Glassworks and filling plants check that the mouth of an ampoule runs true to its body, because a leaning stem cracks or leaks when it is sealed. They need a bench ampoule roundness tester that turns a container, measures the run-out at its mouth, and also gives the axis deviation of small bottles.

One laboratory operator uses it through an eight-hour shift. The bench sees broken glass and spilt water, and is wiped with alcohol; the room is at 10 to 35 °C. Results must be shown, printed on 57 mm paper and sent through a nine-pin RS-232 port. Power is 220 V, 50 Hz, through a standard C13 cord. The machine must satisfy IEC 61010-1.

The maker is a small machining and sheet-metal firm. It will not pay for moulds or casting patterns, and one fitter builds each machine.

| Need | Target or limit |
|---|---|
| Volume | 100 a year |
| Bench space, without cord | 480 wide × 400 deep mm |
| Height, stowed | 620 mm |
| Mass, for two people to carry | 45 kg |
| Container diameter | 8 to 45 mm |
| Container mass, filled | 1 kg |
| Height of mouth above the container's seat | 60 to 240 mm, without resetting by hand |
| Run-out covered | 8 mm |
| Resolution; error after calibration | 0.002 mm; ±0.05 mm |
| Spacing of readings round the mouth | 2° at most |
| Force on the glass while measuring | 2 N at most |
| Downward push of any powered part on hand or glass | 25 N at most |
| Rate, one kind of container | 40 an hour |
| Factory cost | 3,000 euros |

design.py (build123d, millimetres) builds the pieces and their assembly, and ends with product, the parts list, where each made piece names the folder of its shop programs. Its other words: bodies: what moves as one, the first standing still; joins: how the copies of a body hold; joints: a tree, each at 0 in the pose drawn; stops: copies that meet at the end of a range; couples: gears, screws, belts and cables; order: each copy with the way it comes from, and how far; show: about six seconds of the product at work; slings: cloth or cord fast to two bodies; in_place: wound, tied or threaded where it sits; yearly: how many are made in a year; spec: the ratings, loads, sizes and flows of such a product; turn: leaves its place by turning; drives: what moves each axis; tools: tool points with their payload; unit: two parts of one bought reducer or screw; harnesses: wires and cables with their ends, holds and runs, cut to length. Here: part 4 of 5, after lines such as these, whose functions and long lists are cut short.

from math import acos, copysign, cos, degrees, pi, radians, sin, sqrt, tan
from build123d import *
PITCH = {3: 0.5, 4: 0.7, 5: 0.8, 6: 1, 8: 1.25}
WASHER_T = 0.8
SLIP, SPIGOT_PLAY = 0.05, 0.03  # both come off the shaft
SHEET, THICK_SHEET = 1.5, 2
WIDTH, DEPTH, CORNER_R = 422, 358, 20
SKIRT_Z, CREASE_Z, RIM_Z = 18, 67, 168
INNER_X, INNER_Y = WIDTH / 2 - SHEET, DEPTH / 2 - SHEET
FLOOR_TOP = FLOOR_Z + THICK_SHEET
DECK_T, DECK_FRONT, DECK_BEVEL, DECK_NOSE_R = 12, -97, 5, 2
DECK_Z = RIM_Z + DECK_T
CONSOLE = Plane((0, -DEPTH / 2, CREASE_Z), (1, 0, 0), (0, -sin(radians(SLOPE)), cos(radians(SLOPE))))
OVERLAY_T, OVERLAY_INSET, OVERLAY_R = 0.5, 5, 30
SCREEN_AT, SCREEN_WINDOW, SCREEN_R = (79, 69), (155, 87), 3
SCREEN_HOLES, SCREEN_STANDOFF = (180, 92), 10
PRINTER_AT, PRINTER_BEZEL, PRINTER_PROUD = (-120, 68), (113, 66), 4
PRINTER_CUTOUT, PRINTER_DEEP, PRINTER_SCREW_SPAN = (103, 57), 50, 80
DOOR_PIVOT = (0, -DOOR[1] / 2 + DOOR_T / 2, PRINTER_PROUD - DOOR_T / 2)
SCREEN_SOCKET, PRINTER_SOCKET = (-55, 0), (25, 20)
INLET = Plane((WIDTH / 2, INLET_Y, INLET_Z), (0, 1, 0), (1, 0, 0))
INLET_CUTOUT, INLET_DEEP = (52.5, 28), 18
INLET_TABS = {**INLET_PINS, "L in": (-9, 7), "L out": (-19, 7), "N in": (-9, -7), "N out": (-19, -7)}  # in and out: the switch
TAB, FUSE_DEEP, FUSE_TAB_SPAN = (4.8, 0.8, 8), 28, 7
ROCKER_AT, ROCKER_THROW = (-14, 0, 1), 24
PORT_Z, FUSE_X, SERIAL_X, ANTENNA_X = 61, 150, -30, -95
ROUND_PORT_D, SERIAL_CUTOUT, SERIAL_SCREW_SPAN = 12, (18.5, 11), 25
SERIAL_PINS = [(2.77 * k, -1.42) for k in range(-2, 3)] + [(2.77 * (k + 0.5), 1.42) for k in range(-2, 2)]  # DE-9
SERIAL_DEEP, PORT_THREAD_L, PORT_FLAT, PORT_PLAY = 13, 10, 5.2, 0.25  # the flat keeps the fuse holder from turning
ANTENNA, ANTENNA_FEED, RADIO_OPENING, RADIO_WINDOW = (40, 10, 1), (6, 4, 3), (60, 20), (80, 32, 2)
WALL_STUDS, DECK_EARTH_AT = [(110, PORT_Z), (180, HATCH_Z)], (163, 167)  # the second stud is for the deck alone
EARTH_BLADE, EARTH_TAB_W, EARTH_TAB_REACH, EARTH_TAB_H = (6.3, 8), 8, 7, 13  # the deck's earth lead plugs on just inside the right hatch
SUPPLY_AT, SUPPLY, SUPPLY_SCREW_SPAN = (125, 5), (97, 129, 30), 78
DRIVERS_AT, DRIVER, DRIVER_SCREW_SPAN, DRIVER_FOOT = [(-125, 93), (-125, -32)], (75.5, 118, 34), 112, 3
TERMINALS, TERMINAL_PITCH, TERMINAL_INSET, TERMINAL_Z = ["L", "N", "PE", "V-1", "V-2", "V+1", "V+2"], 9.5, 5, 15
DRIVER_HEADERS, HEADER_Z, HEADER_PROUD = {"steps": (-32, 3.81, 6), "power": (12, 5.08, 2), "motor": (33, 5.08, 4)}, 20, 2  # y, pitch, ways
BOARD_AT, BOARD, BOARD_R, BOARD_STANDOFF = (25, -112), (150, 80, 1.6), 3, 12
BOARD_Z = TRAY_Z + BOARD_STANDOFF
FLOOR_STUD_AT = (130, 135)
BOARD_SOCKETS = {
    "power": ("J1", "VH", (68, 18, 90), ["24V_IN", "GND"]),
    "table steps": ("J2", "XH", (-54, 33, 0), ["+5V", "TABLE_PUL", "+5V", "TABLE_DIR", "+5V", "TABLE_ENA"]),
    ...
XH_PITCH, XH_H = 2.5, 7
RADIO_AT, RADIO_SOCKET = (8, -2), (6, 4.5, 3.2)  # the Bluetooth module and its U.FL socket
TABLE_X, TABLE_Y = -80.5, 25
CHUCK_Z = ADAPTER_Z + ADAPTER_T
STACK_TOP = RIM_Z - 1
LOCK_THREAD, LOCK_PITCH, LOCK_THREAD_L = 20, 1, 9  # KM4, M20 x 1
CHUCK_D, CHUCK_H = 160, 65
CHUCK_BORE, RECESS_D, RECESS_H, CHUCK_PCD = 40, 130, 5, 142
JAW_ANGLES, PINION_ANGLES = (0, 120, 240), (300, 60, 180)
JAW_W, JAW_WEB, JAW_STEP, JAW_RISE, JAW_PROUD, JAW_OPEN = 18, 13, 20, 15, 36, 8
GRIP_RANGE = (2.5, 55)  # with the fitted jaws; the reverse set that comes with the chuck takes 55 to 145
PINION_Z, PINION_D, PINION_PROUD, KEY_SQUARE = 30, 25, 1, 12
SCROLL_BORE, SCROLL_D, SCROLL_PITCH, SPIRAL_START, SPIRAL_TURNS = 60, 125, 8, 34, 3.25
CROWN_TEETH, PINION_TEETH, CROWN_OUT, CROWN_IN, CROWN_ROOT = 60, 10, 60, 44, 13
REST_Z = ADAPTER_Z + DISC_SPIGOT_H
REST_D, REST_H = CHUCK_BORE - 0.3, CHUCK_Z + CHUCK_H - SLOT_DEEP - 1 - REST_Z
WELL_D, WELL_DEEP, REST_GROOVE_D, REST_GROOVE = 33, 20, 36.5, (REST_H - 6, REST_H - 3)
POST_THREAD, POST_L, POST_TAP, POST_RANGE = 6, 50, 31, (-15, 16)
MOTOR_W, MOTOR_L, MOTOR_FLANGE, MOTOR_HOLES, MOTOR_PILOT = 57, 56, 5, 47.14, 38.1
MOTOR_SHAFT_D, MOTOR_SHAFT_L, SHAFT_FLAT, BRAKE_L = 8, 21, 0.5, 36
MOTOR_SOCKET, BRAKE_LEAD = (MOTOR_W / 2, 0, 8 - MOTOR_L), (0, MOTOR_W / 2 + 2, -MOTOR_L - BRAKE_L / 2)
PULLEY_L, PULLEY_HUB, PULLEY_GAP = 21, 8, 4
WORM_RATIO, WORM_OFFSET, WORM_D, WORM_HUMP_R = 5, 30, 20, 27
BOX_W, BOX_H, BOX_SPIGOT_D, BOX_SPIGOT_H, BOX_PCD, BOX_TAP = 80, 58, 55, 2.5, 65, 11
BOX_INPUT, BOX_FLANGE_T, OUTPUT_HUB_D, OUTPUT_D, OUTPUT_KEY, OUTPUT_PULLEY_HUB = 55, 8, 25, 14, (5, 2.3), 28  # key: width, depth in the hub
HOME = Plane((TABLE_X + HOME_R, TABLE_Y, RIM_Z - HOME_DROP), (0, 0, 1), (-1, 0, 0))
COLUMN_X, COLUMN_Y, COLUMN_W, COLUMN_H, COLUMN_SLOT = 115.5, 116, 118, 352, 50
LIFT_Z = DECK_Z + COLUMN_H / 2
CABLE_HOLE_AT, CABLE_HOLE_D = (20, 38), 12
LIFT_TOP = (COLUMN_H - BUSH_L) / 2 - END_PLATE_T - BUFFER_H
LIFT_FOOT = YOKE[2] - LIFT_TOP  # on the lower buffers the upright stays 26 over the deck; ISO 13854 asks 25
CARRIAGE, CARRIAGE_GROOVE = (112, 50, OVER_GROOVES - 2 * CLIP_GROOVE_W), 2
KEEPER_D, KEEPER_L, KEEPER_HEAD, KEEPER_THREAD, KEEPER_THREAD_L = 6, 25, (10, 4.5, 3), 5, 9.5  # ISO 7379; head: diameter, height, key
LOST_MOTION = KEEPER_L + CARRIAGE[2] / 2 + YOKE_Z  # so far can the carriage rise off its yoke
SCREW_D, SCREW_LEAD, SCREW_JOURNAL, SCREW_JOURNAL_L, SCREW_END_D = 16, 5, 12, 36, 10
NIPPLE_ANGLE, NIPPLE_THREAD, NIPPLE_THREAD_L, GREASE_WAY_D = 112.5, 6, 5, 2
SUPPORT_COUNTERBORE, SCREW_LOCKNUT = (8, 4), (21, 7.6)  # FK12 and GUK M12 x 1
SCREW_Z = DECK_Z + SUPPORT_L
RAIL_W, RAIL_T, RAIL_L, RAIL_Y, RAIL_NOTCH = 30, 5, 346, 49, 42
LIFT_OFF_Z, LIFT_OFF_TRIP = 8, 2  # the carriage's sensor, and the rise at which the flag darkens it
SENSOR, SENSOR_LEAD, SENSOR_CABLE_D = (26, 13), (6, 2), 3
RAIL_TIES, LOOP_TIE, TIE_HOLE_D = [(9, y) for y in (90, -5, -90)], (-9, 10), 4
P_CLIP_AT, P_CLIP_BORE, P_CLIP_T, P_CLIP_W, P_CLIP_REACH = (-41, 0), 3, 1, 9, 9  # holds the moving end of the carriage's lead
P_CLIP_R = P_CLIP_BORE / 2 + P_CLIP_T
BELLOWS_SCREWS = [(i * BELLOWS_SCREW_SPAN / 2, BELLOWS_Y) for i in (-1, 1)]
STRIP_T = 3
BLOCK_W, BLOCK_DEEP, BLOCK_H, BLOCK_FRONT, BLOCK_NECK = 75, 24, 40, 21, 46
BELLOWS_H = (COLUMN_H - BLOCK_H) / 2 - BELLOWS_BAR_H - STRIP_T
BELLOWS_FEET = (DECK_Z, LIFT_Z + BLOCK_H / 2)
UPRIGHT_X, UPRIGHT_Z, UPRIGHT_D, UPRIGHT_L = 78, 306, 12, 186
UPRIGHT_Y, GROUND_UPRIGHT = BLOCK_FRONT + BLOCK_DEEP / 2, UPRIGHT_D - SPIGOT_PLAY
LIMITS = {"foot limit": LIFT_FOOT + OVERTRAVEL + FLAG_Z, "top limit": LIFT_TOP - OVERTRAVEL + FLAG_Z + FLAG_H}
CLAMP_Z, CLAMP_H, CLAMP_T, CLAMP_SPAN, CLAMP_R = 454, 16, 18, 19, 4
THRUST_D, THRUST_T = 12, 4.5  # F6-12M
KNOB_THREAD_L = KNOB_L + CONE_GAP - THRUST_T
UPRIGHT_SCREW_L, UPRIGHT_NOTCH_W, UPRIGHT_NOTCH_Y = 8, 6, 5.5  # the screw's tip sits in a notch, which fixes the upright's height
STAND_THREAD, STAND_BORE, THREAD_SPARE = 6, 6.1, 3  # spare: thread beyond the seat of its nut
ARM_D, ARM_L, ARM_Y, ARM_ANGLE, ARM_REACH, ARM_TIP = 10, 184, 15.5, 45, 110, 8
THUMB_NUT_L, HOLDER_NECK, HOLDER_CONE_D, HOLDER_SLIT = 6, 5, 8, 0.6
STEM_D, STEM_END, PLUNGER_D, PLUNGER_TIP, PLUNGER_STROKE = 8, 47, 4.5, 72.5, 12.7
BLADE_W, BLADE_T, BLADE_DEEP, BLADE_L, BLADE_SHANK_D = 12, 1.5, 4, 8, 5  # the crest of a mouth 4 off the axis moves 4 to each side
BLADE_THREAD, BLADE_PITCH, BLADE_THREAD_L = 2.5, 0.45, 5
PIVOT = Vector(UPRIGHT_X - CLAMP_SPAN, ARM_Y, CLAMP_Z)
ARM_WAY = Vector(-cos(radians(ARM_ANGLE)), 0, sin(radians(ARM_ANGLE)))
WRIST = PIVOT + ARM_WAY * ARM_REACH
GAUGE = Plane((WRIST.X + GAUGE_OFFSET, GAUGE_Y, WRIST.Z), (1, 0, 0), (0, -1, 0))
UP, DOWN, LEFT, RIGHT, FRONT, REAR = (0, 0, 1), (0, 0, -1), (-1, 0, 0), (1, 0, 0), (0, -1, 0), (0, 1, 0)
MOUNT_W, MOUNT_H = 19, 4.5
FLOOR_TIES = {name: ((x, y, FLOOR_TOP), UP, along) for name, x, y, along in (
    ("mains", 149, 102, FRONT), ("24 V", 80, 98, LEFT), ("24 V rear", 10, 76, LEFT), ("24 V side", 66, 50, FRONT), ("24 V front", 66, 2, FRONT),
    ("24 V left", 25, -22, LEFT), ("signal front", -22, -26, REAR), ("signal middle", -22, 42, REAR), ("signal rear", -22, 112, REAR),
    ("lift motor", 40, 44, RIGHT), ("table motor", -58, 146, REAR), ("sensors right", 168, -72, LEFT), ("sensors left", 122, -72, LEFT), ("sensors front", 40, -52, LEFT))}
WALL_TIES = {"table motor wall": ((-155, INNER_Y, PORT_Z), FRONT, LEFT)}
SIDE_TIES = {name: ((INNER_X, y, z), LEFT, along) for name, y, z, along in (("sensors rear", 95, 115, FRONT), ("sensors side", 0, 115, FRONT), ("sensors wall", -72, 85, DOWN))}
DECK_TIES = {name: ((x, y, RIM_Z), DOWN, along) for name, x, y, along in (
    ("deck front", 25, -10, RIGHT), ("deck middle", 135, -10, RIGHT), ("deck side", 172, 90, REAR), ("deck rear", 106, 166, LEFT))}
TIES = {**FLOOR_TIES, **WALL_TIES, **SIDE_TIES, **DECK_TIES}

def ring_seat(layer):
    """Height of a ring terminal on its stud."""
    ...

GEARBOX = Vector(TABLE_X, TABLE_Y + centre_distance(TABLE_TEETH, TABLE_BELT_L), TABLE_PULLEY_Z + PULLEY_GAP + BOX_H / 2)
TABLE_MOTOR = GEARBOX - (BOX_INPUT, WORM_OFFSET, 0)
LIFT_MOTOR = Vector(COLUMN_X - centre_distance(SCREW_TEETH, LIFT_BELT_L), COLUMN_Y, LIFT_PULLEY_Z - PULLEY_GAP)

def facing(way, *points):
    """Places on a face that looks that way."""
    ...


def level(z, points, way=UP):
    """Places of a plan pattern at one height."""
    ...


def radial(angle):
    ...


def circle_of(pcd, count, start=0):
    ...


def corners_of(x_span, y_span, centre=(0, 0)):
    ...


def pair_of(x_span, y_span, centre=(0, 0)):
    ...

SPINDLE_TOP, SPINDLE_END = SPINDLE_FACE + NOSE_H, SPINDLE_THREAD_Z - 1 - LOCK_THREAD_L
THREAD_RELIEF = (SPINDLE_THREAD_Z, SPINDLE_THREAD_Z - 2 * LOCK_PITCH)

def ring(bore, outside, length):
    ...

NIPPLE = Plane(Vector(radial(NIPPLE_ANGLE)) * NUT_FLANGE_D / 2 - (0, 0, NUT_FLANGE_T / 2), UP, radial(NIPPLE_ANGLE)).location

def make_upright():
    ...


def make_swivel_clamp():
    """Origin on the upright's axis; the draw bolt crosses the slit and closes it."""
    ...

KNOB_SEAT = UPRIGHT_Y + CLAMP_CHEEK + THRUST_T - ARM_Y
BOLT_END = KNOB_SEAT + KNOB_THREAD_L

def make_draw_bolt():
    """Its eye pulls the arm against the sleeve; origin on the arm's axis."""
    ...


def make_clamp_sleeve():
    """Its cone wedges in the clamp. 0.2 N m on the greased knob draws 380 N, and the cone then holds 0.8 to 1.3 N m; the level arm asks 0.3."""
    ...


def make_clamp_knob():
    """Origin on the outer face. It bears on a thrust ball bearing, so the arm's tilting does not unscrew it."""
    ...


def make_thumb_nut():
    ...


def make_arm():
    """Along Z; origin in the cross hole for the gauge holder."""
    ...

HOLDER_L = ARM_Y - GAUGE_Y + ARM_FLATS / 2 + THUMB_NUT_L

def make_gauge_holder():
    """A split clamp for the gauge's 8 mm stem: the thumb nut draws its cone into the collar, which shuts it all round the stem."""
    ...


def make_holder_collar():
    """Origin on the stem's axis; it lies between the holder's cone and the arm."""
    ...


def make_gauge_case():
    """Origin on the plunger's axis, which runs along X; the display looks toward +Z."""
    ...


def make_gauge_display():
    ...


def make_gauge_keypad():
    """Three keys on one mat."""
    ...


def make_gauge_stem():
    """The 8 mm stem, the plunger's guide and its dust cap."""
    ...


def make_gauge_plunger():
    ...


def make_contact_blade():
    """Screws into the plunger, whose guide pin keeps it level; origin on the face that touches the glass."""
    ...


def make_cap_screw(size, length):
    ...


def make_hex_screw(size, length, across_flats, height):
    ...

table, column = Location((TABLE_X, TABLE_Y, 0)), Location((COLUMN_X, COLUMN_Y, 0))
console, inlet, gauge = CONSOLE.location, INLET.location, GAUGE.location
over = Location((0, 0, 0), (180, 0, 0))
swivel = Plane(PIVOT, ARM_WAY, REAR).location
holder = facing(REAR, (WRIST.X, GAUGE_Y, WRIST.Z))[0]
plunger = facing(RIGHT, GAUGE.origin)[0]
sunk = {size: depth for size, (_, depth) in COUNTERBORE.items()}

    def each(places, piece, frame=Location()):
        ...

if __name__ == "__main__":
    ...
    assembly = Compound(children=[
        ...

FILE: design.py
        *each([place for z in BELLOWS_FEET for place in level(z + STRIP_T + BELLOWS_H + sunk[3], BELLOWS_SCREWS, DOWN)], make_cap_screw(3, 8), column),  # Bar screw

        Location((UPRIGHT_X, UPRIGHT_Y, UPRIGHT_Z)) * make_upright(),  # Upright-1
        facing(REAR, (UPRIGHT_X, UPRIGHT_Y + UPRIGHT_NOTCH_Y + UPRIGHT_SCREW_L, LIFT_Z))[0] * make_hex_screw(6, UPRIGHT_SCREW_L, 10, 4),  # Upright set screw-1
        Location((UPRIGHT_X, UPRIGHT_Y, CLAMP_Z)) * make_swivel_clamp(),  # Swivel clamp-1
        swivel * make_draw_bolt(),  # Draw bolt-1
        swivel * make_clamp_sleeve(),  # Clamp sleeve-1
        swivel * Location((0, 0, KNOB_SEAT - THRUST_T)) * ring(STAND_THREAD + SLIP, THRUST_D, THRUST_T),  # Knob bearing-1
        swivel * Location((0, 0, BOLT_END)) * over * make_clamp_knob(),  # Clamp knob-1
        Location(WRIST, (0, ARM_ANGLE - 90, 0)) * make_arm(),  # Arm-1
        holder * make_gauge_holder(),  # Gauge holder-1
        holder * Location((0, 0, HOLDER_L - THUMB_NUT_L)) * make_thumb_nut(),  # Thumb nut-1
        holder * make_holder_collar(),  # Holder collar-1
        gauge * make_gauge_case(),  # Gauge case-1
        gauge * make_gauge_display(),  # Gauge display-1
        gauge * make_gauge_keypad(),  # Gauge keypad-1
        plunger * make_gauge_stem(),  # Gauge stem-1
        plunger * make_gauge_plunger(),  # Gauge plunger-1
        plunger * Location((0, 0, -PLUNGER_TIP)) * make_contact_blade(),  # Contact blade-1
    ])


# ---------------------------------------------------------------- Product


def copies(name, last, first=1):
    return [f"{name}-{k}" for k in range(first, last + 1)]


def made(material, finish, *names, **more):
    return {name: {"folder": name.lower().replace(" ", "_"), "material": material, "finish": finish, **more} for name in names}


def standard(designation, *names, **more):
    return {name: {"bought": designation, **more} for name in names}


def bought(designation, material, finish, grams, **more):
    return {"bought": designation, "material": material, "finish": finish, "grams": grams, **more}


def thread(male, size, start, end, pitch=None):
    return {"male": male, "d": size, "pitch": pitch or PITCH[size], "from": start, "to": end}


def tapped(size, points, start, end):
    return [thread(False, size, (x, y, start), (x, y, end)) for x, y in points]


def put(what, way=None, travel=40):
    step = {"put": [what] if isinstance(what, str) else what}
    return step if way is None else {**step, "from": tuple(way), "travel": travel}


def group(name, *steps):
    return {"group": name, "steps": list(steps)}


def joint(name, kind, on, moves, at, axis, **more):
    return {"name": name, "type": kind, "on": on, "moves": moves, "at": tuple(at), "axis": tuple(axis), **more}


WHITE, BLACK, BEIGE, BRIGHT = "#f7f6f2 paint", "black anodised", "#b9b4a4 plastic", "bright steel"
SHEET_STEEL, ALUMINIUM, STEEL, TURNING_STEEL = "steel DC01", "aluminium 6061-T6", "steel C45", "free-cutting steel 11SMnPb30"
MILD_STEEL, SHAFT_STEEL, STAINLESS, ACETAL = "mild steel S235", "hardened shaft steel", "stainless steel 303", "acetal (POM)"
CHUCK = "three-jaw self-centring scroll chuck K11-160"
INDICATOR = "digital indicator 12.7 x 0.001 mm, 8 mm stem, with return spring, coin cell and Bluetooth output"
PRINTER = "panel thermal printer, 5 V 10 W, serial, with latching door and a 57 mm roll"
SCREEN = "7 inch serial touch display 800 x 480, 5 V 3 W"
SWITCHED_INLET = "IEC 60320 C14 inlet with two-pole rocker switch, 250 V 10 A"
STEPPER = "NEMA 23 stepper motor 57 x 56, 1.2 N m, 2.8 A"
BRAKE_STEPPER = "NEMA 23 stepper motor 57 x 56, 1.2 N m, 2.8 A, with power-off brake 24 V 4 W"
BALL_SCREW = "ball screw SFU1605 x 383 with flanged nut, ends machined"
SUPPORT = "fixed support bearing unit FK12"
WORM_BOX = "worm gearbox NMRV030 5:1, NEMA 23 input, with single output shaft and key, oiled for life"
SPINDLE_BEARING = "sealed angular contact ball bearing 7205 AC-2RZ P5, matched back to back (DB), light preload"

CHUCK_FIXED = ["Chuck body-1", "Chuck cover-1", *copies("Chuck pin", 3), *copies("Chuck cover screw", 3)]
JAWS = ["Chuck jaw A-1", "Chuck jaw B-1", "Chuck jaw C-1"]
GAUGE_FIXED = ["Gauge case-1", "Gauge display-1", "Gauge keypad-1", "Gauge stem-1"]
CHUCK_MIDDLE = (TABLE_X, TABLE_Y, CHUCK_Z + PINION_Z)
KEY_DEGREES_PER_MM = 360 / SCROLL_PITCH * CROWN_TEETH / PINION_TEETH
JAW_RANGE = [(d - JAW_OPEN) / 2 for d in GRIP_RANGE]
OUT, IN = CONSOLE.z_dir, -CONSOLE.z_dir
LOOSE = {"clamp knob": 180}
POST_TURNS = [360 * travel / PITCH[POST_THREAD] for travel in POST_RANGE]


# ---------------------------------------------------------------- Wiring


def mounts(names):
    return [f"Tie mount-{list(TIES).index(name) + 1}" for name in names]


def tied(across, *names, beside=0):
    """Holds for a bundle of that diameter, over the middle of each mount or beside it."""
    holds = {}
    for name, mount in zip(names, mounts(names)):
        at, out, along = map(Vector, TIES[name])
        holds[name] = {"tie": mount, "at": at + out * (MOUNT_H + across / 2) + along.cross(out) * beside, "along": along}
    return holds


def end(on, by, at, out, **more):
    return {"on": on, "by": by, "at": tuple(at), "out": tuple(out), **more}


def board_plugs(*names, **more):
    return {name: {"board": "Control board-1", "ref": BOARD_SOCKETS[name][0], "keyed": "marked with the socket's number", **more} for name in names}


def driver_plug(number, header):
    (x, y), (offset, pitch, ways) = DRIVERS_AT[number - 1], DRIVER_HEADERS[header]
    return end(f"Stepper driver-{number}", f"pluggable {pitch} {ways}", (x + DRIVER[0] / 2 + HEADER_PROUD, y + offset, FLOOR_TOP + HEADER_Z), RIGHT, row=REAR)


def console_plug(on, ways, unit_at, socket_at, deep):
    return end(on, f"JST XH {ways}", CONSOLE.from_local_coords(Vector(*unit_at, -deep - XH_H) + socket_at), IN, row=RIGHT)


def inlet_tab(name):
    return end("Mains inlet-1", "spade 4.8", INLET.from_local_coords((*INLET_TABS[name], -INLET_DEEP - 1)), LEFT, row=REAR)


def fuse_tab(side):
    return end("Fuse holder-1", "spade 4.8", (FUSE_X, DEPTH / 2 - FUSE_DEEP - 1, PORT_Z + side * FUSE_TAB_SPAN / 2), FRONT, row=RIGHT)


def pinned(on, by, pins, out, **more):
    return end(on, by, sum(pins.values(), Vector()) / len(pins), out, pins=pins, **more)


def supply_forks(*names):
    middle = Vector(SUPPLY_AT[0], SUPPLY_AT[1] + SUPPLY[1] / 2 - TERMINAL_INSET, FLOOR_TOP + TERMINAL_Z)
    return pinned("Power supply-1", "fork", {name: middle + ((len(TERMINALS) // 2 - TERMINALS.index(name)) * TERMINAL_PITCH, 0, 0) for name in names}, REAR, row=UP)


def solder_cups(on, x, deep, places, used):
    return pinned(on, "solder", {str(pin): Vector(x + places[pin - 1][0], DEPTH / 2 - deep, PORT_Z - places[pin - 1][1]) for pin in used}, FRONT)


def floor_ring(layer, out):
    return end("Earth stud-1", "ring M4", (*FLOOR_STUD_AT, FLOOR_TOP + ring_seat(layer)), out, row=UP)


def wall_ring(stud, layer, out):
    x, z = WALL_STUDS[stud]
    return end(f"Earth stud-{stud + 2}", "ring M4", (x, INNER_Y - ring_seat(layer), z), out, row=FRONT)


def board_wires(socket_name, to, size, colours, amps=0.02):
    """One wire from each used pin of a socket to the pin of the same number."""
    used = [(pin, net) for pin, net in enumerate(BOARD_SOCKETS[socket_name][3], 1) if net]
    return [[net, f"{socket_name}.{pin}", f"{to}.{pin}", f"{size} {colour}", amps if net in POWER_NETS else 0.02]
            for (pin, net), colour in zip(used, colours.split())]


def harness(name, ends, runs, wires, holds=None, after="Floor screw-6", **more):
    return {"name": name, "after": after, "ends": ends, "holds": holds or {}, "runs": runs, "wires": wires, **more}


def link(name, net, wire, start, way, finish, **more):
    """A single wire; way: its free length, and the points that it is led through."""
    return harness(name, {"a": start, "b": finish}, [["a", *way, "b"]], [[net, "a.1", f"b.{next(iter(finish.get('pins', '1')))}", *wire]], **more)


def covered(cover, *via):
    return {"via": list(via), "cover": cover}


def inline_plug(ways, at, out, mates, **more):
    """Half of a plug pair at which the deck parts from the housing; all lie just inside the right hatch."""
    return {"by": f"JST SM {ways}", "at": tuple(at), "out": out, "row": UP, "mates": mates, **more}


def sensor_plug(name, out, mates, **more):
    return inline_plug(3, SENSOR_PAIRS[name], out, mates, keyed="marked top, foot, lift-off and home", **more)


def sensor_cores(name):
    """24 V, signal and 0 V in the colours of IEC 60947-5-2."""
    return [(net, str(pin), colour) for pin, (net, colour) in enumerate(zip(BOARD_SOCKETS[name][3], ("brown", "black", "blue")), 1)]


def sensor_cable(name, start, finish):
    return {"kind": "3x0.14 cable", "d": SENSOR_CABLE_D, "from": start, "to": finish,
            "cores": [[net, pin, pin, colour, 0.02] for net, pin, colour in sensor_cores(name)]}


def sensor_lead(name, start, way, holds, moving=False):
    """A sensor's own cable, or its fine-stranded wires in a braid where it moves; the plug goes on once it is laid. From the last tie all four loop down to their pairs."""
    beside, pair = SENSOR_SIDES[name] * (SENSOR_CABLE_D + SLIP), SENSOR_PAIRS[name]
    drop = RIM_Z - MOUNT_H - pair.Z
    ends = {"sensor": start, "pair": sensor_plug(name, LEFT, f"Sensors.{name} pair", fitted_in_place=True)}
    run = ["sensor", *way, "deck rear", round(pi / 2 * drop) + 10, pair + (-20 - drop / 2, 0, drop / 2), "pair"]
    laid = {"holds": {**holds, **tied(SENSOR_CABLE_D, "deck rear", beside=beside)}, "after": "Bracket screw-9"}
    if moving:
        wires = [[net, f"sensor.{pin}", f"pair.{pin}", f"AWG26 silicone {colour}", 0.02] for net, pin, colour in sensor_cores(name)]
        return harness(name.capitalize(), ends, [covered("braid", *run)], wires, **laid)
    return harness(name.capitalize(), ends, [run], [], cables=[sensor_cable(name, "sensor", "pair")], **laid)


def through_deck(name):
    """Through the foot plate and the deck, beside the other two."""
    return [CABLE_WAY + (*CABLE_LANES[name], z) for z in (26, -DECK_T)]


def limit_lead(name, sensor, way, holds):
    lead = (COLUMN_X + SENSOR_LEAD[0], COLUMN_Y + RAIL_Y - SENSOR_LEAD[1], LIFT_Z + LIMITS[name] - SENSOR[1] / 2)
    return sensor_lead(name, end(sensor, "lead", lead, DOWN), [*way, *through_deck(name)], holds)


def rail_hold(hole, beside=0):
    """Tied to the edge of the switch rail that is next to that hole."""
    x = copysign((RAIL_W + SENSOR_CABLE_D) / 2 + beside, hole[0])
    return {"tie": "Switch rail-1", "at": COLUMN_MIDDLE + (x, RAIL_Y + RAIL_T / 2, hole[1]), "along": DOWN}


def lift_off_lead():
    """From the carriage's clip it hangs in a U in the column's rear left corner, then crosses behind the switch rail."""
    back = COLUMN_MIDDLE + (0, CARRIAGE[1] / 2, 0)
    lead = back + (-SENSOR_LEAD[0], SENSOR_LEAD[1], LIFT_OFF_Z + SENSOR[1] / 2)
    holds = {"clip": {"by": "Cable clip-1", "at": back + (P_CLIP_AT[0] - P_CLIP_REACH, P_CLIP_R, P_CLIP_AT[1]), "along": DOWN}, "loop": rail_hold(LOOP_TIE),
             **{f"rail {k}": rail_hold(RAIL_TIES[k - 1], SENSOR_CABLE_D + SLIP) for k in (2, 3)}}
    way = [76, back + (-28, 2, 32), "clip", 205, back + (-34, 15, -84), "loop", 74, back + (0, 30.5, 28), "rail 2", 85, "rail 3", 140]
    return sensor_lead("lift-off", end("Lift-off sensor-1", "lead", lead, UP), [*way, *through_deck("lift-off")], holds, moving=True)


def phases(amps):
    return [[net, f"driver.{k}", f"motor.{pin}", f"AWG22 {colour}", amps]
            for k, (net, pin, colour) in enumerate((("A+", 1, "black"), ("A-", 3, "green"), ("B+", 4, "red"), ("B-", 6, "white")), 1)]


LIVE, NEUTRAL, EARTH = ("0.75 mm2 brown", 1), ("0.75 mm2 blue", 1), ("0.75 mm2 green-yellow",)
POWER_NETS, STEP_COLOURS = ("+24V", "+5V", "GND", "BRAKE"), "red white red yellow red green"
CABLE_WAY = Vector(COLUMN_X + CABLE_HOLE_AT[0], COLUMN_Y + CABLE_HOLE_AT[1], DECK_Z)
CABLE_LANES = dict(zip(("lift-off", "top limit", "foot limit"), circle_of(3.6, 3)))
COLUMN_MIDDLE = Vector(COLUMN_X, COLUMN_Y, LIFT_Z)
SENSOR_SIDES, PAIR_SPAN, BRAKE_PAIR = {"top limit": 0.5, "foot limit": 1.5, "lift-off": -0.5, "home": -1.5}, 12, (60, 163, 86)
SENSOR_PAIRS = {name: Vector(120, 164, 110 + side * PAIR_SPAN) for name, side in SENSOR_SIDES.items()}
RAIL_HOLDS = {f"rail {k}": rail_hold(hole) for k, hole in enumerate(RAIL_TIES, 1)}
RADIO_PLUG = Vector(*BOARD_AT, BOARD_Z + BOARD[2]) + RADIO_AT + RADIO_SOCKET
EARTH_SPADE = Vector(*DECK_EARTH_AT, RIM_Z - WASHER_T) - (EARTH_TAB_REACH, 0, EARTH_TAB_H - EARTH_BLADE[1] + 1)
ANTENNA_LEAD = (ANTENNA_X + ANTENNA_FEED[0] / 2, INNER_Y - RADIO_WINDOW[2] - (ANTENNA[2] + ANTENNA_FEED[2]) / 2, PORT_Z)

# Each lead to the control board has a service loop, with which the tray comes out 60
HARNESSES = [
    link("Live to fuse", "L", LIVE, inlet_tab("L"), [45], fuse_tab(-1)),
    link("Fuse to switch", "L fused", LIVE, fuse_tab(1), [70, (152, 108, 72)], inlet_tab("L in")),
    link("Neutral to switch", "N", NEUTRAL, inlet_tab("N"), [40, (168, 103, 51)], inlet_tab("N in")),
    harness("Switch to supply", {"live": inlet_tab("L out"), "neutral": inlet_tab("N out"), "supply": supply_forks("L", "N")},
            [["live", 95, (162, 86, 58), (160, 110, 38), (155, 121, 32), "mains"], ["neutral", 95, (170, 85, 44), (170, 112, 32), (158, 125, 30), "mains"],
             ["mains", 31, "supply"]],
            [["L switched", "live.1", "supply.L", *LIVE], ["N switched", "neutral.1", "supply.N", *NEUTRAL]], tied(4.7, "mains")),
    link("Inlet earth", "PE", EARTH, inlet_tab("PE"), [100, (160, 128, 46), (138, 146, 44), (136, 168, 52)], wall_ring(0, 0, RIGHT)),
    link("Floor earth", "PE", EARTH, wall_ring(0, 1, LEFT), [95, (80, 160, 50), (95, 137, 30)], floor_ring(0, LEFT)),
    link("Supply earth", "PE", EARTH, floor_ring(1, FRONT), [55], supply_forks("PE")),
    link("Deck earth", "PE", EARTH, wall_ring(1, 0, LEFT), [45, (154, 172, 124)],
         end("Earth tab-1", "spade 6.3", EARTH_SPADE, DOWN, row=REAR, after="Deck screw-4")),  # a latching receptacle
    harness("24 V", {"supply": supply_forks(*TERMINALS[3:]), "table": driver_plug(1, "power"), "lift": driver_plug(2, "power"),
                     **board_plugs("power", "brake"), "pair": inline_plug(2, BRAKE_PAIR, RIGHT, "Brake.pair")},
            [["supply", 45, "24 V"], ["24 V", 80, "24 V rear", 100, (-22, 84, 42), "table"], ["24 V", 65, (62, 85, 31), "24 V side", 48, "24 V front"],
             ["24 V front", 55, "24 V left", 110, (-22, -10, 42), "lift"], ["24 V front", 150, (66, -36, 48), (80, -58, 78), (92, -84, 78), "power"],
             ["24 V front", 130, (62, -36, 44), (70, -62, 74), "brake"], ["24 V side", 150, (66, 85, 48), (92, 140, 72), "pair"]],
            [["+24V", "supply.V+1", "table.2", "0.75 mm2 red", 1.2], ["GND", "supply.V-1", "table.1", "0.75 mm2 black", 1.2],
             ["+24V", "supply.V+1", "lift.2", "0.75 mm2 red", 1.2], ["GND", "supply.V-1", "lift.1", "0.75 mm2 black", 1.2],
             ["24V_IN", "supply.V+2", "power.1", "0.75 mm2 red", 1], ["GND", "supply.V-2", "power.2", "0.75 mm2 black", 1],
             *board_wires("brake", "pair", "AWG24", "orange grey", 0.17)],
            {**tied(7, "24 V"), **tied(6.2, "24 V side", "24 V front"), **tied(4.7, "24 V rear", "24 V left")}, after="Driver screw-4"),
    harness("Lift steps", {**board_plugs("lift steps"), "driver": driver_plug(2, "steps")}, [["lift steps", 105, (-42, -86, 72), (-46, -66, 56), "driver"]],
            board_wires("lift steps", "driver", "AWG24", STEP_COLOURS), after="Driver screw-4"),
    harness("Signals", {**board_plugs("table steps", "serial"), "driver": driver_plug(1, "steps"),
                        "radio": end("Control board-1", "U.FL", RADIO_PLUG, UP, exit=REAR),
                        "antenna": end("Antenna-1", "lead", ANTENNA_LEAD, RIGHT),
                        "port": solder_cups("Serial port-1", SERIAL_X, SHEET + SERIAL_DEEP, SERIAL_PINS, (2, 3, 5))},
            [["table steps", 105, (-28, -70, 72), (-24, -54, 44), "signal front"], ["serial", 110, (0, -68, 72), (-16, -52, 42), "signal front"],
             ["radio", 150, (36, -92, 44), (24, -80, 68), (8, -58, 58), (-16, -46, 34), "signal front"],
             covered("spiral", "signal front", 70, "signal middle", 70, "signal rear"), ["signal middle", 70, (-35, 61, 38), "driver"],
             ["signal rear", 120, (-28, 142, 33), (-44, 164, 50), (-62, 171, 60), "antenna"], ["signal rear", 68, (-22, 142, 44), "port"]],
            [*board_wires("table steps", "driver", "AWG24", STEP_COLOURS), *board_wires("serial", "port", "AWG26", "orange violet black")],
            {**tied(6.5, "signal front", "signal middle"), **tied(4.5, "signal rear")}, cables=[{"kind": "coax", "d": 1.4, "from": "radio", "to": "antenna"}]),
    harness("Screen", {**board_plugs("screen"), "unit": console_plug("Screen board-1", 4, SCREEN_AT, SCREEN_SOCKET, SCREEN_STANDOFF + BOARD[2])},
            [["screen", 150, (36, -60, 70), (30, -55, 93), (26, -84, 96), "unit"]], board_wires("screen", "unit", "AWG24", "red blue yellow black", 0.6)),
    harness("Printer", {**board_plugs("printer"), "unit": console_plug("Printer case-1", 7, PRINTER_AT, PRINTER_SOCKET, PRINTER_DEEP - OVERLAY_T)},
            [covered("spiral", "printer", 170, (-44, -116, 82), (-52, -72, 94), (-82, -54, 82), "unit")],
            board_wires("printer", "unit", "AWG24", "red red yellow blue black black", 1)),
    harness("Table motor", {"driver": driver_plug(1, "motor"),
                            "motor": end("Table motor case-1", "JST XH 6", TABLE_MOTOR + (MOTOR_SOCKET[2], MOTOR_SOCKET[0] + XH_H, 0), REAR, row=UP, after="Deck screw-4")},
            [covered("braid", "driver", 36, "table motor", 125, (-75, 164, 35), (-125, 164, 38), "table motor wall", 115, (-186, 166, 85), (-184, 162, 118), "motor")],
            phases(1), tied(5, "table motor", "table motor wall")),
    harness("Lift motor", {"driver": driver_plug(2, "motor"),
                           "motor": end("Lift motor case-1", "JST XH 6", LIFT_MOTOR + (MOTOR_SOCKET[0] + XH_H, 0, MOTOR_SOCKET[2]), RIGHT, row=REAR, after="Deck screw-4")},
            [covered("braid", "driver", 138, (-22, 18, 43), "lift motor", 150, (66, 46, 50), (88, 75, 76), (98, 105, 86), "motor")], phases(2), tied(5, "lift motor")),
    harness("Brake", {"coil": end("Lift motor case-1", "lead", LIFT_MOTOR + BRAKE_LEAD, REAR), "pair": inline_plug(2, BRAKE_PAIR, LEFT, "24 V.pair")},
            [covered("sleeve", "coil", 52, (29, 162, 74), "pair")],
            [["+24V", "coil.1", "pair.1", "AWG24 red", 0.17], ["BRAKE", "coil.2", "pair.2", "AWG24 black", 0.17]], after="Lift belt-1"),
    sensor_lead("home", end("Home sensor-1", "lead", HOME.from_local_coords((-SENSOR_LEAD[0], -SENSOR[1] / 2, SENSOR_LEAD[1])), FRONT),
                [145, (-10, -6, 80), (-2, -10, 145), "deck front", 111, "deck middle", 125, (168, 15, 162), "deck side", 122, (160, 135, 160), (145, 164, 161)],
                tied(SENSOR_CABLE_D, "deck front", "deck middle", "deck side")),
    limit_lead("foot limit", "Limit sensor-1", [118], {}),
    limit_lead("top limit", "Limit sensor-2", [45, "rail 1", 95, "rail 2", 85, "rail 3", 144], RAIL_HOLDS),
    lift_off_lead(),
    harness("Sensors", {**board_plugs(*SENSOR_SIDES), **{f"{name} pair": sensor_plug(name, RIGHT, f"{name.capitalize()}.pair") for name in SENSOR_SIDES}},
            [*[[f"{name} pair", 120, (175, 145, pair.Z), "sensors rear"] for name, pair in SENSOR_PAIRS.items()],
             ["sensors rear", 95, "sensors side", 95, "sensors wall", 75, "sensors right", 46, "sensors left"],
             ["sensors left", 150, (100, -64, 50), (84, -66, 94), (58, -74, 88), "top limit"], ["sensors left", 115, (102, -72, 50), (84, -74, 74), "foot limit"],
             ["sensors left", 135, (104, -82, 50), (100, -98, 84), (74, -94, 84), "lift-off"],
             ["sensors left", 88, (88, -61, 29), "sensors front", 125, (5, -52, 55), (-8, -62, 82), "home"]], [],
            {**tied(7.2, *SIDE_TIES, "sensors right", "sensors left"), **tied(SENSOR_CABLE_D, "sensors front")},
            cables=[sensor_cable(name, name, f"{name} pair") for name in SENSOR_SIDES]),
]

product = {
    "name": "Ampoule roundness tester",
    "yearly": 100,
    "pieces": {
        **made(SHEET_STEEL, WHITE, "Housing wall", "Hatch cover", "Console panel", "Column cover", "Bellows guide"),
        **made(MILD_STEEL, WHITE, "Deck rail", "Floor rail"),
        **made(SHEET_STEEL, "zinc steel", "Floor panel", "Board tray", "Printer clamp", "Table motor bracket", "Lift motor bracket", "Switch flag", "Home vane", "Home bracket"),
        **made("PET", "#e9e7e2 plastic", "Overlay"),
        **made("foam", "grey rubber", "Screen gasket"),
        **made("PC V0", "#e9e7e2 plastic", "Radio window"),
        **made(ALUMINIUM, BLACK, "Deck", "Column cap", "Gauge block", "Bellows bar", "Bellows strip"),
        **made(ALUMINIUM, "aluminium", "Foot plate", "Head plate", "Carriage", "Nut yoke", "Switch rail"),
        **made("FR4", "green plastic", "Control board"),
        **made(STEEL, "blackened steel", "Spindle",
               threads=[thread(True, LOCK_THREAD, (0, 0, THREAD_RELIEF[1]), (0, 0, SPINDLE_END), LOCK_PITCH)]),
        **made(STEEL, "blackened steel", "Platter", "Chuck adapter", "Bearing housing", "Bearing cover", "Inner spacer", "Outer spacer", "Retaining collar"),
        **made(SHAFT_STEEL, "steel", "Guide rod"),
        **made("fabric", "black fabric", "Bellows"),
        **made(ACETAL, "black plastic", "Sample rest", threads=tapped(POST_THREAD, [(0, 0)], REST_H - WELL_DEEP, REST_H - WELL_DEEP - POST_TAP)),
        **made(STAINLESS, "stainless steel", "Upright", "Arm", "Clamp sleeve", "Holder collar"),
        **made(TURNING_STEEL, "nickel", "Swivel clamp"),

        **made(TURNING_STEEL, "nickel", "Draw bolt", threads=[thread(True, STAND_THREAD, (0, 0, KNOB_SEAT - THREAD_SPARE), (0, 0, BOLT_END))]),
        **made(TURNING_STEEL, "nickel", "Gauge holder", threads=[thread(True, STAND_THREAD, (0, 0, HOLDER_L - THUMB_NUT_L - THREAD_SPARE), (0, 0, HOLDER_L))]),
        **made(TURNING_STEEL, "nickel", "Clamp knob", threads=tapped(STAND_THREAD, [(0, 0)], 0, KNOB_THREAD_L)),
        **made(TURNING_STEEL, "nickel", "Thumb nut", threads=tapped(STAND_THREAD, [(0, 0)], 0, THUMB_NUT_L)),
        **made("stainless steel 420", "stainless steel", "Contact blade",
               threads=[thread(True, BLADE_THREAD, (0, 0, BLADE_L), (0, 0, BLADE_L + BLADE_THREAD_L), BLADE_PITCH)]),

        "Foot": bought("tapered rubber foot 32 x 24 x 21 with steel washer", "rubber", "#353535 rubber", 16),
        "Touch screen": bought(SCREEN, "glass", "#0080c0 plastic", 210),
        "Screen board": bought(SCREEN, "FR4", "green plastic", 90),
        "Printer case": bought(PRINTER, "ABS", BEIGE, 170, threads=tapped(3, pair_of(PRINTER_SCREW_SPAN, 0), -PRINTER_DEEP, 8 - PRINTER_DEEP)),
        "Printer door": bought(PRINTER, "ABS", BEIGE, 15),
        "Paper roll": bought(PRINTER, "card", "white paper", 45),
        "Printer pad": bought("self-adhesive EPDM foam pad 24 x 10 x 4", "foam", "black rubber", 0.2),
        "Mains inlet": bought(SWITCHED_INLET, "PA6 V0", "black plastic", 30),
        "Inlet pin": bought(SWITCHED_INLET, "brass C260", "nickel", 1),
        "Mains rocker": bought(SWITCHED_INLET, "PC V0", "#e0381c plastic", 2),
        "Fuse holder": bought("panel fuse holder with fuse 5 x 20 T2A 250 V", "bakelite", "black plastic", 8,
                              threads=[thread(True, ROUND_PORT_D, (0, 0, 0), (0, 0, -PORT_THREAD_L), 1)]),
        "Antenna": bought("self-adhesive antenna 2.4 GHz, 40 x 10, with coaxial lead and U.FL plug", "FR4", "black plastic", 1),
        "Panel nut": bought("panel nut M12x1", "brass C360", "nickel", 2, threads=[thread(False, ROUND_PORT_D, (0, 0, 0), (0, 0, 3), 1)]),
        "Serial port": bought("D-sub 9 panel socket with M3 inserts", SHEET_STEEL, "nickel", 9, threads=tapped(3, pair_of(SERIAL_SCREW_SPAN, 0), 0, -5)),
        "Serial screw": bought("D-sub jack post, M3 stud, 4-40 socket", "brass C360", "nickel", 1, threads=[thread(True, 3, (0, 0, 0), (0, 0, -6))]),
        "Power supply": bought("enclosed power supply 220 V to 24 V 4.5 A 100 W", "aluminium 5052-H32", "aluminium", 340,
                               threads=tapped(3, pair_of(0, SUPPLY_SCREW_SPAN), 0, 5)),
        "Stepper driver": bought("microstep driver 20 to 50 V, 4.2 A peak", ALUMINIUM, "black paint", 230),
        "Tie mount": bought("self-adhesive cable tie mount 19 x 19", "ABS V0", "white plastic", 1),
        "Cable bush": bought("rubber grommet, push-in, for a 12 mm hole", "rubber NBR", "black rubber", 1),
        "Cable clip": bought("nylon P-clip for a 3 mm cable, M3 hole", "PA6", "white plastic", 0.4),
        "Earth tab": bought("blade terminal 6.3 x 0.8, angled, M4 hole, tinned", "brass C260", "nickel", 1),
        "Earth washer": bought("serrated lock washer DIN 6798 A 4.3", "spring steel", "zinc steel", 0.2),
        "Chuck body": bought(CHUCK, "cast steel", BRIGHT, 4900, threads=tapped(8, circle_of(CHUCK_PCD, 3), 0, 16)),
        "Chuck scroll": bought(CHUCK, "case-hardening steel 20MnCr5", "steel", 900),
        "Chuck pinion": bought(CHUCK, "case-hardening steel 20MnCr5", BRIGHT, 95),
        "Chuck pin": bought(CHUCK, STEEL, "steel", 6),
        **{f"Chuck jaw {letter}": bought(CHUCK, "alloy steel 42CrMo4", BRIGHT, 250) for letter in "ABC"},
        "Chuck cover": bought(CHUCK, "cast iron", "cast iron", 730),
        "Chuck cover screw": bought(CHUCK, "bolt steel 23MnB4", "blackened steel", 4),
        "Sample post": bought("nylon slotted set screw DIN 551 M6 x 50", "PA6", "black plastic", 1.4, threads=[thread(True, POST_THREAD, (0, 0, 0), (0, 0, -POST_L))]),
        "Spindle bearing outer": bought(SPINDLE_BEARING, "bearing steel 100Cr6", "steel", 85),
        "Spindle bearing inner": bought(SPINDLE_BEARING, "bearing steel 100Cr6", "steel", 45),
        "Gearbox case": bought(WORM_BOX, "aluminium A380", "grey paint", 700,
                               threads=tapped(6, circle_of(BOX_PCD, 4), BOX_H / 2, BOX_H / 2 - BOX_TAP)
                               + [thread(False, 4, (-BOX_INPUT, y, z), (BOX_FLANGE_T - BOX_INPUT, y, z)) for y, z in corners_of(MOTOR_HOLES, MOTOR_HOLES, (-WORM_OFFSET, 0))]),
        "Gearbox worm": bought(WORM_BOX, "case-hardening steel 20MnCr5", "steel", 180),
        "Gearbox output": bought(WORM_BOX, STEEL, "steel", 400),
        "Gearbox pulley": bought("timing pulley 5M, 20 teeth, bore 14 keyed", ALUMINIUM, "aluminium", 30,
                                 threads=[thread(False, 4, (OUTPUT_D / 2 + OUTPUT_KEY[1], 0, PULLEY_HUB / 2), (OUTPUT_PULLEY_HUB / 2, 0, PULLEY_HUB / 2))]),
        "Table motor case": bought(STEPPER, SHEET_STEEL, "black paint", 520),
        "Table motor shaft": bought(STEPPER, STEEL, "steel", 180),
        "Lift motor case": bought(BRAKE_STEPPER, SHEET_STEEL, "black paint", 900),
        "Lift motor shaft": bought(BRAKE_STEPPER, STEEL, "steel", 180),
        "Motor pulley": bought("timing pulley 5M, 20 teeth, bore 8", ALUMINIUM, "aluminium", 28,
                               threads=[thread(False, 4, (MOTOR_SHAFT_D / 2, 0, PULLEY_HUB / 2), (10, 0, PULLEY_HUB / 2))]),
        "Screw pulley": bought("timing pulley 5M, 40 teeth, bore 10", ALUMINIUM, "aluminium", 110,
                               threads=[thread(False, 4, (SCREW_END_D / 2, 0, PULLEY_HUB / 2), (12, 0, PULLEY_HUB / 2))]),
        "Spindle pulley": bought("timing pulley 5M, 60 teeth, bore 22 keyed", ALUMINIUM, "aluminium", 245),
        "Table belt": bought("timing belt 410-5M-9", "rubber CR", "black rubber", 14),
        "Lift belt": bought("timing belt 325-5M-9", "rubber CR", "black rubber", 11),
        "Spindle key": bought("parallel key DIN 6885 A 6 x 6 x 16", STEEL, "steel", 4),
        "Spindle locknut": bought("slotted nut KM4 M20x1", STEEL, "steel", 19, threads=[thread(False, LOCK_THREAD, (0, 0, 0), (0, 0, 6), 1)]),
        "Screw locknut": bought("self-locking slotted nut GUK M12x1", STEEL, "zinc steel", 12,
                                threads=[thread(False, SCREW_JOURNAL, (0, 0, 0), (0, 0, SCREW_LOCKNUT[1]), 1)]),
        "Ball screw": bought(BALL_SCREW, SHAFT_STEEL, "steel", 500,
                             threads=[thread(True, SCREW_JOURNAL, (0, 0, 12 - SCREW_JOURNAL_L), (0, 0, -SCREW_JOURNAL_L), 1)]),
        "Ball nut": bought(BALL_SCREW, "bearing steel 100Cr6", "steel", 190,
                           threads=[thread(False, NIPPLE_THREAD, NIPPLE.position, (NIPPLE * Location((0, 0, -NIPPLE_THREAD_L - 1))).position)]),
        "Grease nipple": bought("grease nipple DIN 3405 A M6", TURNING_STEEL, "zinc steel", 2,
                                threads=[thread(True, NIPPLE_THREAD, (0, 0, 0), (0, 0, -NIPPLE_THREAD_L))]),
        "Screw support": bought(SUPPORT, STEEL, "blackened steel", 210),
        "Support rings": bought(SUPPORT, "bearing steel 100Cr6", "steel", 35),
        "Linear bush": bought("linear ball bearing LME16LUU 16 x 26 x 68", "bearing steel 100Cr6", "steel", 115),
        "Yoke bush": bought("polymer sleeve bearing 16 x 18 x 10", ACETAL, "grey plastic", 0.8),
        "Keeper screw": bought("shoulder screw ISO 7379 6 x 25, M5", "alloy steel 42CrMo4", "blackened steel", 9,
                               threads=[thread(True, KEEPER_THREAD, (0, 0, 0), (0, 0, -KEEPER_THREAD_L))]),
        "Circlip": bought("circlip DIN 471 26 x 1.2", "spring steel", "blackened steel", 2, flexible=True),
        "Head circlip": bought("circlip DIN 471 10 x 1", "spring steel", "blackened steel", 0.3, flexible=True),
        "Buffer": bought("polyurethane buffer ring 16 x 26 x 12", "rubber PU", "#c8902c rubber", 5),
        **dict.fromkeys(("Limit sensor", "Home sensor"), bought("slotted photo sensor, 5 mm slot, 24 V 0.5 W, NPN, with lead", "PBT-GF30", "black plastic", 6)),
        "Lift-off sensor": bought("slotted photo sensor, 5 mm slot, 24 V 0.5 W, NPN, with fine-stranded leads", "PBT-GF30", "black plastic", 6),
        "Knob bearing": bought("thrust ball bearing F6-12M 6 x 12 x 4.5", "bearing steel 100Cr6", "steel", 2),  # races and cage are one ring
        "Gauge case": bought(INDICATOR, "ABS", "black plastic", 95),
        "Gauge display": bought(INDICATOR, "acrylic", "#626260 plastic", 4),
        "Gauge keypad": bought(INDICATOR, "silicone", "#626260 plastic", 1),
        "Gauge stem": bought(INDICATOR, STAINLESS, "stainless steel", 25),
        "Gauge plunger": bought(INDICATOR, "stainless steel 420", "stainless steel", 11,
                                threads=[thread(False, BLADE_THREAD, (0, 0, BLADE_L - PLUNGER_TIP), (0, 0, BLADE_L + BLADE_THREAD_L + 1 - PLUNGER_TIP), BLADE_PITCH)]),

        **standard("ORING 60x2", "Neck seal"),
        **standard("ORING 36.5x2", "Rest seal"),
        **standard("BEARING 6000", "Head bearing outer", "Head bearing inner"),
        **standard("ISO4762 M3x8", "Bar screw"),
        **standard("ISO4762 M4x10", "Bracket screw", "Motor screw"),
        **standard("ISO4762 M4x12", "Bearing cover screw", "Cap screw", "Support screw", "Table motor screw", finish="blackened steel"),
        **standard("ISO4762 M4x25", "Rod head screw", finish="blackened steel"),
        **standard("ISO4762 M5x12", "Deck screw", finish="blackened steel"),
        **standard("ISO4762 M5x16", "Foot screw", "Housing screw", "Adapter screw", finish="blackened steel"),
        **standard("ISO4762 M5x60", "Block screw"),
        **standard("ISO4762 M6x12", "Gearbox screw", "Platter screw"),
        **standard("ISO4762 M6x16", "Rod foot screw"),
        **standard("ISO4762 M6x25", "Column screw"),
        **standard("ISO4762 M8x16", "Chuck screw"),
        **standard("ISO7380 M3x5", "Supply screw"),
        **standard("ISO7380 M3x6", "Screen screw", "Board screw", "Tray screw"),
        **standard("ISO7380 M3x8", "Printer screw", "Flag screw", "Sensor screw", "Home screw", "Clip screw"),
        **standard("ISO7380 M3x10", "Lift-off screw"),
        **standard("ISO7380 M4x8", "Floor screw", "Driver screw", "Cover screw", "Earth screw", "Hatch screw"),
        **standard("ISO7380 M4x12", "Rail screw"),
        **standard("ISO7380 M5x20", "Nut screw"),
        **standard("ISO10642 M3x8", "Inlet screw", "Strip screw", finish="zinc steel"),
        **standard("ISO4026 M4x6", "Pulley set screw"),
        **standard("ISO4017 M6x8", "Upright set screw", finish="blackened steel"),
        **standard("ISO4032 M4", "Earth nut"),
        **standard("ISO7089 M4", "Bracket washer"),
        **standard("ISO2338 5x16", "Column dowel"),
        **standard("CLINCH M3", "Inlet nut", "Home nut", "Tray nut"),
        **standard("CLINCH M4", "Driver nut", "Motor nut", "Hatch nut"),
        **standard("CLINCH M5", "Foot nut"),
        **standard("STANDOFF M3x10", "Screen standoff"),
        **standard("STANDOFF M3x12", "Board standoff"),
        **standard("STUD M4x15", "Earth stud"),
    },
    "bodies": {
        "frame": ["Housing wall-1", "Deck-1"],
        "turntable": ["Spindle-1", *copies("Spindle bearing inner", 2), "Inner spacer-1", "Retaining collar-1", "Spindle key-1", "Spindle pulley-1",
                      "Home vane-1", "Spindle locknut-1", "Platter-1", *copies("Platter screw", 4), "Chuck adapter-1", *copies("Adapter screw", 6),
                      *copies("Chuck screw", 3), *CHUCK_FIXED, "Sample rest-1", "Rest seal-1"],
        "sample post": ["Sample post-1"],
        "worm wheel": ["Gearbox output-1", "Gearbox pulley-1", "Pulley set screw-1"],
        "table rotor": ["Table motor shaft-1", "Gearbox worm-1"],
        "scroll": ["Chuck scroll-1"],
        **{f"pinion {k}": [f"Chuck pinion-{k}"] for k in (1, 2, 3)},
        **{f"jaw {k}": [jaw] for k, jaw in enumerate(JAWS, 1)},
        "yoke": ["Nut yoke-1", *copies("Yoke bush", 2), "Ball nut-1", "Grease nipple-1", *copies("Nut screw", 6), "Switch flag-1", *copies("Flag screw", 2)],
        "carriage": ["Carriage-1", *copies("Linear bush", 2), *copies("Circlip", 4), "Gauge block-1",
                     *copies("Block screw", 2), *copies("Keeper screw", 2), "Lift-off sensor-1", *copies("Lift-off screw", 2), "Cable clip-1", "Clip screw-1",
                     "Bellows bar-1", *copies("Bar screw", 2), "Bellows strip-2", *copies("Strip screw", 4, 3), "Upright-1", "Upright set screw-1"],
        "lift screw": ["Ball screw-1", "Support rings-1", "Screw locknut-1", "Head bearing inner-1", "Head circlip-1", "Screw pulley-1", "Pulley set screw-3"],
        "lift rotor": ["Lift motor shaft-1", "Motor pulley-1", "Pulley set screw-2"],
        "clamp": ["Swivel clamp-1"],
        "swivel": ["Draw bolt-1", "Clamp sleeve-1", "Knob bearing-1"],
        "clamp knob": ["Clamp knob-1"],
        "arm": ["Arm-1"],
        "gauge": ["Gauge holder-1", "Holder collar-1", *GAUGE_FIXED],
        "thumb nut": ["Thumb nut-1"],
        "plunger": ["Gauge plunger-1", "Contact blade-1"],
        "printer door": ["Printer door-1"],
        "rocker": ["Mains rocker-1"],
    },
    "joins": [
        # The panel is TIG welded and dressed flush; the rails are stitch welded, the bellows guides spot welded
        # Thread locker goes on the spindle's locknut, the pulleys' set screws, the keepers, the contact blade, and the screws of motors, gearbox, ball nut, platter and chuck
        *[[piece, "Housing wall-1", "weld"] for piece in ["Console panel-1", *copies("Deck rail", 2), *copies("Floor rail", 2)]],
        *[[f"Bellows guide-{k}", f"Column cover-{k}", "weld"] for k in (1, 2)],
        # All glue is self-adhesive film or tape; a bellows is peeled off its strip and bar to be changed
        ["Overlay-1", "Console panel-1", "glue"],
        *[["Screen gasket-1", piece, "glue"] for piece in ("Touch screen-1", "Overlay-1")],
        ["Gauge display-1", "Gauge case-1", "glue"],  # as the indicator is sold
        ["Radio window-1", "Housing wall-1", "glue"],
        ["Antenna-1", "Radio window-1", "glue"],
        *[[pad, "Printer clamp-1", "glue"] for pad in copies("Printer pad", 2)],
        *[[mount, host, "glue"] for ties, host in ((FLOOR_TIES, "Floor panel-1"), (WALL_TIES | SIDE_TIES, "Housing wall-1"), (DECK_TIES, "Deck-1")) for mount in mounts(ties)],
        ["Cable bush-1", "Foot plate-1", "press"],
        ["Cable bush-2", "Deck-1", "press"],
        *[[f"Bellows-{k}", f"{end}-{k}", "glue"] for k in (1, 2) for end in ("Bellows strip", "Bellows bar")],
        # Standoffs, nuts and studs are clinched into their sheets
        *[[piece, "Console panel-1", "press"] for piece in copies("Screen standoff", 4)],
        *[[piece, "Housing wall-1", "press"] for piece in [*copies("Inlet nut", 2), *copies("Hatch nut", 8), *copies("Earth stud", 3, 2)]],
        *[[piece, "Floor panel-1", "press"] for piece in [*copies("Foot nut", 4), *copies("Driver nut", 4), *copies("Tray nut", 4), "Earth stud-1"]],
        *[[piece, "Board tray-1", "press"] for piece in copies("Board standoff", 6)],
        *[[piece, "Lift motor bracket-1", "press"] for piece in copies("Motor nut", 4)],
        *[[piece, "Home bracket-1", "press"] for piece in copies("Home nut", 2)],
        *[[piece, "Deck-1", "press"] for piece in copies("Column dowel", 2)],
        *[[piece, "Spindle-1", "press"] for piece in copies("Spindle bearing inner", 2)],
        *[[f"Buffer-{k + end}", f"Guide rod-{k}", "press"] for k in (1, 2) for end in (0, 2)],
        *[[piece, "Nut yoke-1", "press"] for piece in copies("Yoke bush", 2)],
        ["Gauge holder-1", "Gauge stem-1", "clamp"],
        ["Sample rest-1", "Platter-1", "rests"],
    ],
    "joints": [
        joint("turntable", "hinge", "frame", "turntable", (TABLE_X, TABLE_Y, STACK_TOP), UP),
        joint("worm wheel", "hinge", "frame", "worm wheel", GEARBOX, UP),
        joint("table motor", "hinge", "frame", "table rotor", TABLE_MOTOR, RIGHT),
        joint("sample post", "screw", "turntable", "sample post", (TABLE_X, TABLE_Y, REST_Z + REST_H - WELL_DEEP), UP, pitch=PITCH[POST_THREAD], range=POST_TURNS, comes_out=True),
        # The lift's range is from buffer to buffer; the limit sensors stop its drive short of both
        joint("lift", "slide", "frame", "yoke", COLUMN_MIDDLE, UP, range=[LIFT_FOOT, LIFT_TOP]),
        # The carriage runs on the rods, and its 17 N keep it on the yoke. If a hand, the glass or the chuck stops it, its sensor stops the descent before the keepers pull
        joint("carriage", "slide", "yoke", "carriage", COLUMN_MIDDLE, UP, range=[0, LOST_MOTION], holds_by="load"),
        joint("lift screw", "hinge", "frame", "lift screw", (COLUMN_X, COLUMN_Y, SCREW_Z), UP),
        joint("lift motor", "hinge", "frame", "lift rotor", LIFT_MOTOR, UP),
        # The scroll's self-locking spiral keeps the grip; beyond the gripping range the jaws wind right out
        joint("chuck key", "hinge", "turntable", "pinion 1", CHUCK_MIDDLE, radial(PINION_ANGLES[0]),
              range=[travel * KEY_DEGREES_PER_MM for travel in JAW_RANGE], after={"sample post": POST_TURNS[0]}, holds_by=["Chuck pinion-1", "Chuck body-1"]),
        *[joint(f"pinion {k}", "hinge", "turntable", f"pinion {k}", CHUCK_MIDDLE, radial(PINION_ANGLES[k - 1])) for k in (2, 3)],
        joint("scroll", "hinge", "turntable", "scroll", CHUCK_MIDDLE, UP),
        *[joint(f"jaw {k}", "slide", "turntable", f"jaw {k}", (TABLE_X, TABLE_Y, CHUCK_Z + CHUCK_H), radial(angle), range=JAW_RANGE, comes_out=True)
          for k, angle in enumerate(JAW_ANGLES, 1)],
        # One knob locks the clamp and the arm's tilt and reach; they have no stops, and their ranges are those of use
        joint("clamp", "turn-slide", "carriage", "clamp", (UPRIGHT_X, UPRIGHT_Y, CLAMP_Z), UP, after=LOOSE, comes_out=True,
              range={"slide": [LIFT_Z + (BLOCK_H + CLAMP_H) / 2 - CLAMP_Z, UPRIGHT_Z + UPRIGHT_L - CLAMP_H / 2 - CLAMP_Z], "turn": [-22, 65]},
              holds_by=["Swivel clamp-1", "Upright-1"]),
        joint("arm tilt", "hinge", "clamp", "swivel", PIVOT, FRONT, range=[-170, 130], after=LOOSE, holds_by=["Clamp sleeve-1", "Swivel clamp-1"]),
        joint("clamp knob", "screw", "swivel", "clamp knob", PIVOT, REAR, pitch=PITCH[STAND_THREAD], range=[0, 360 * (KNOB_THREAD_L + 1)], comes_out=True),
        joint("arm reach", "slide", "swivel", "arm", PIVOT, ARM_WAY, range=[-55, 55], after=LOOSE, comes_out=True, holds_by=["Arm-1", "Draw bolt-1"]),
        joint("gauge tilt", "hinge", "arm", "gauge", WRIST, FRONT, after={"thumb nut": 180}, holds_by=["Gauge holder-1", "Arm-1"]),
        joint("thumb nut", "screw", "gauge", "thumb nut", WRIST, REAR, pitch=PITCH[STAND_THREAD], range=[0, 360 * (THUMB_NUT_L + 1)], comes_out=True),
        # The glass pushes the plunger in, and the indicator's own spring returns it
        joint("plunger", "slide", "gauge", "plunger", GAUGE.origin, RIGHT, range=[0, PLUNGER_STROKE], holds_by="load"),
        joint("printer door", "hinge", "frame", "printer door", CONSOLE.from_local_coords(Vector(*PRINTER_AT, OVERLAY_T) + DOOR_PIVOT), RIGHT,
              range=[0, 110], holds_by=["Printer door-1", "Printer case-1"]),
        joint("mains switch", "hinge", "frame", "rocker", INLET.from_local_coords(ROCKER_AT), FRONT, range=[0, ROCKER_THROW],
              holds_by=["Mains rocker-1", "Mains inlet-1"]),
    ],
    "stops": [
        {"joint": "lift", "at": LIFT_FOOT, "between": ["Nut yoke-1", "Buffer-1"]},
        {"joint": "lift", "at": LIFT_TOP, "between": ["Linear bush-1", "Buffer-3"]},
        {"joint": "carriage", "at": 0, "between": ["Linear bush-1", "Nut yoke-1"]},
        {"joint": "carriage", "at": LOST_MOTION, "between": ["Keeper screw-1", "Nut yoke-1"]},
    ],
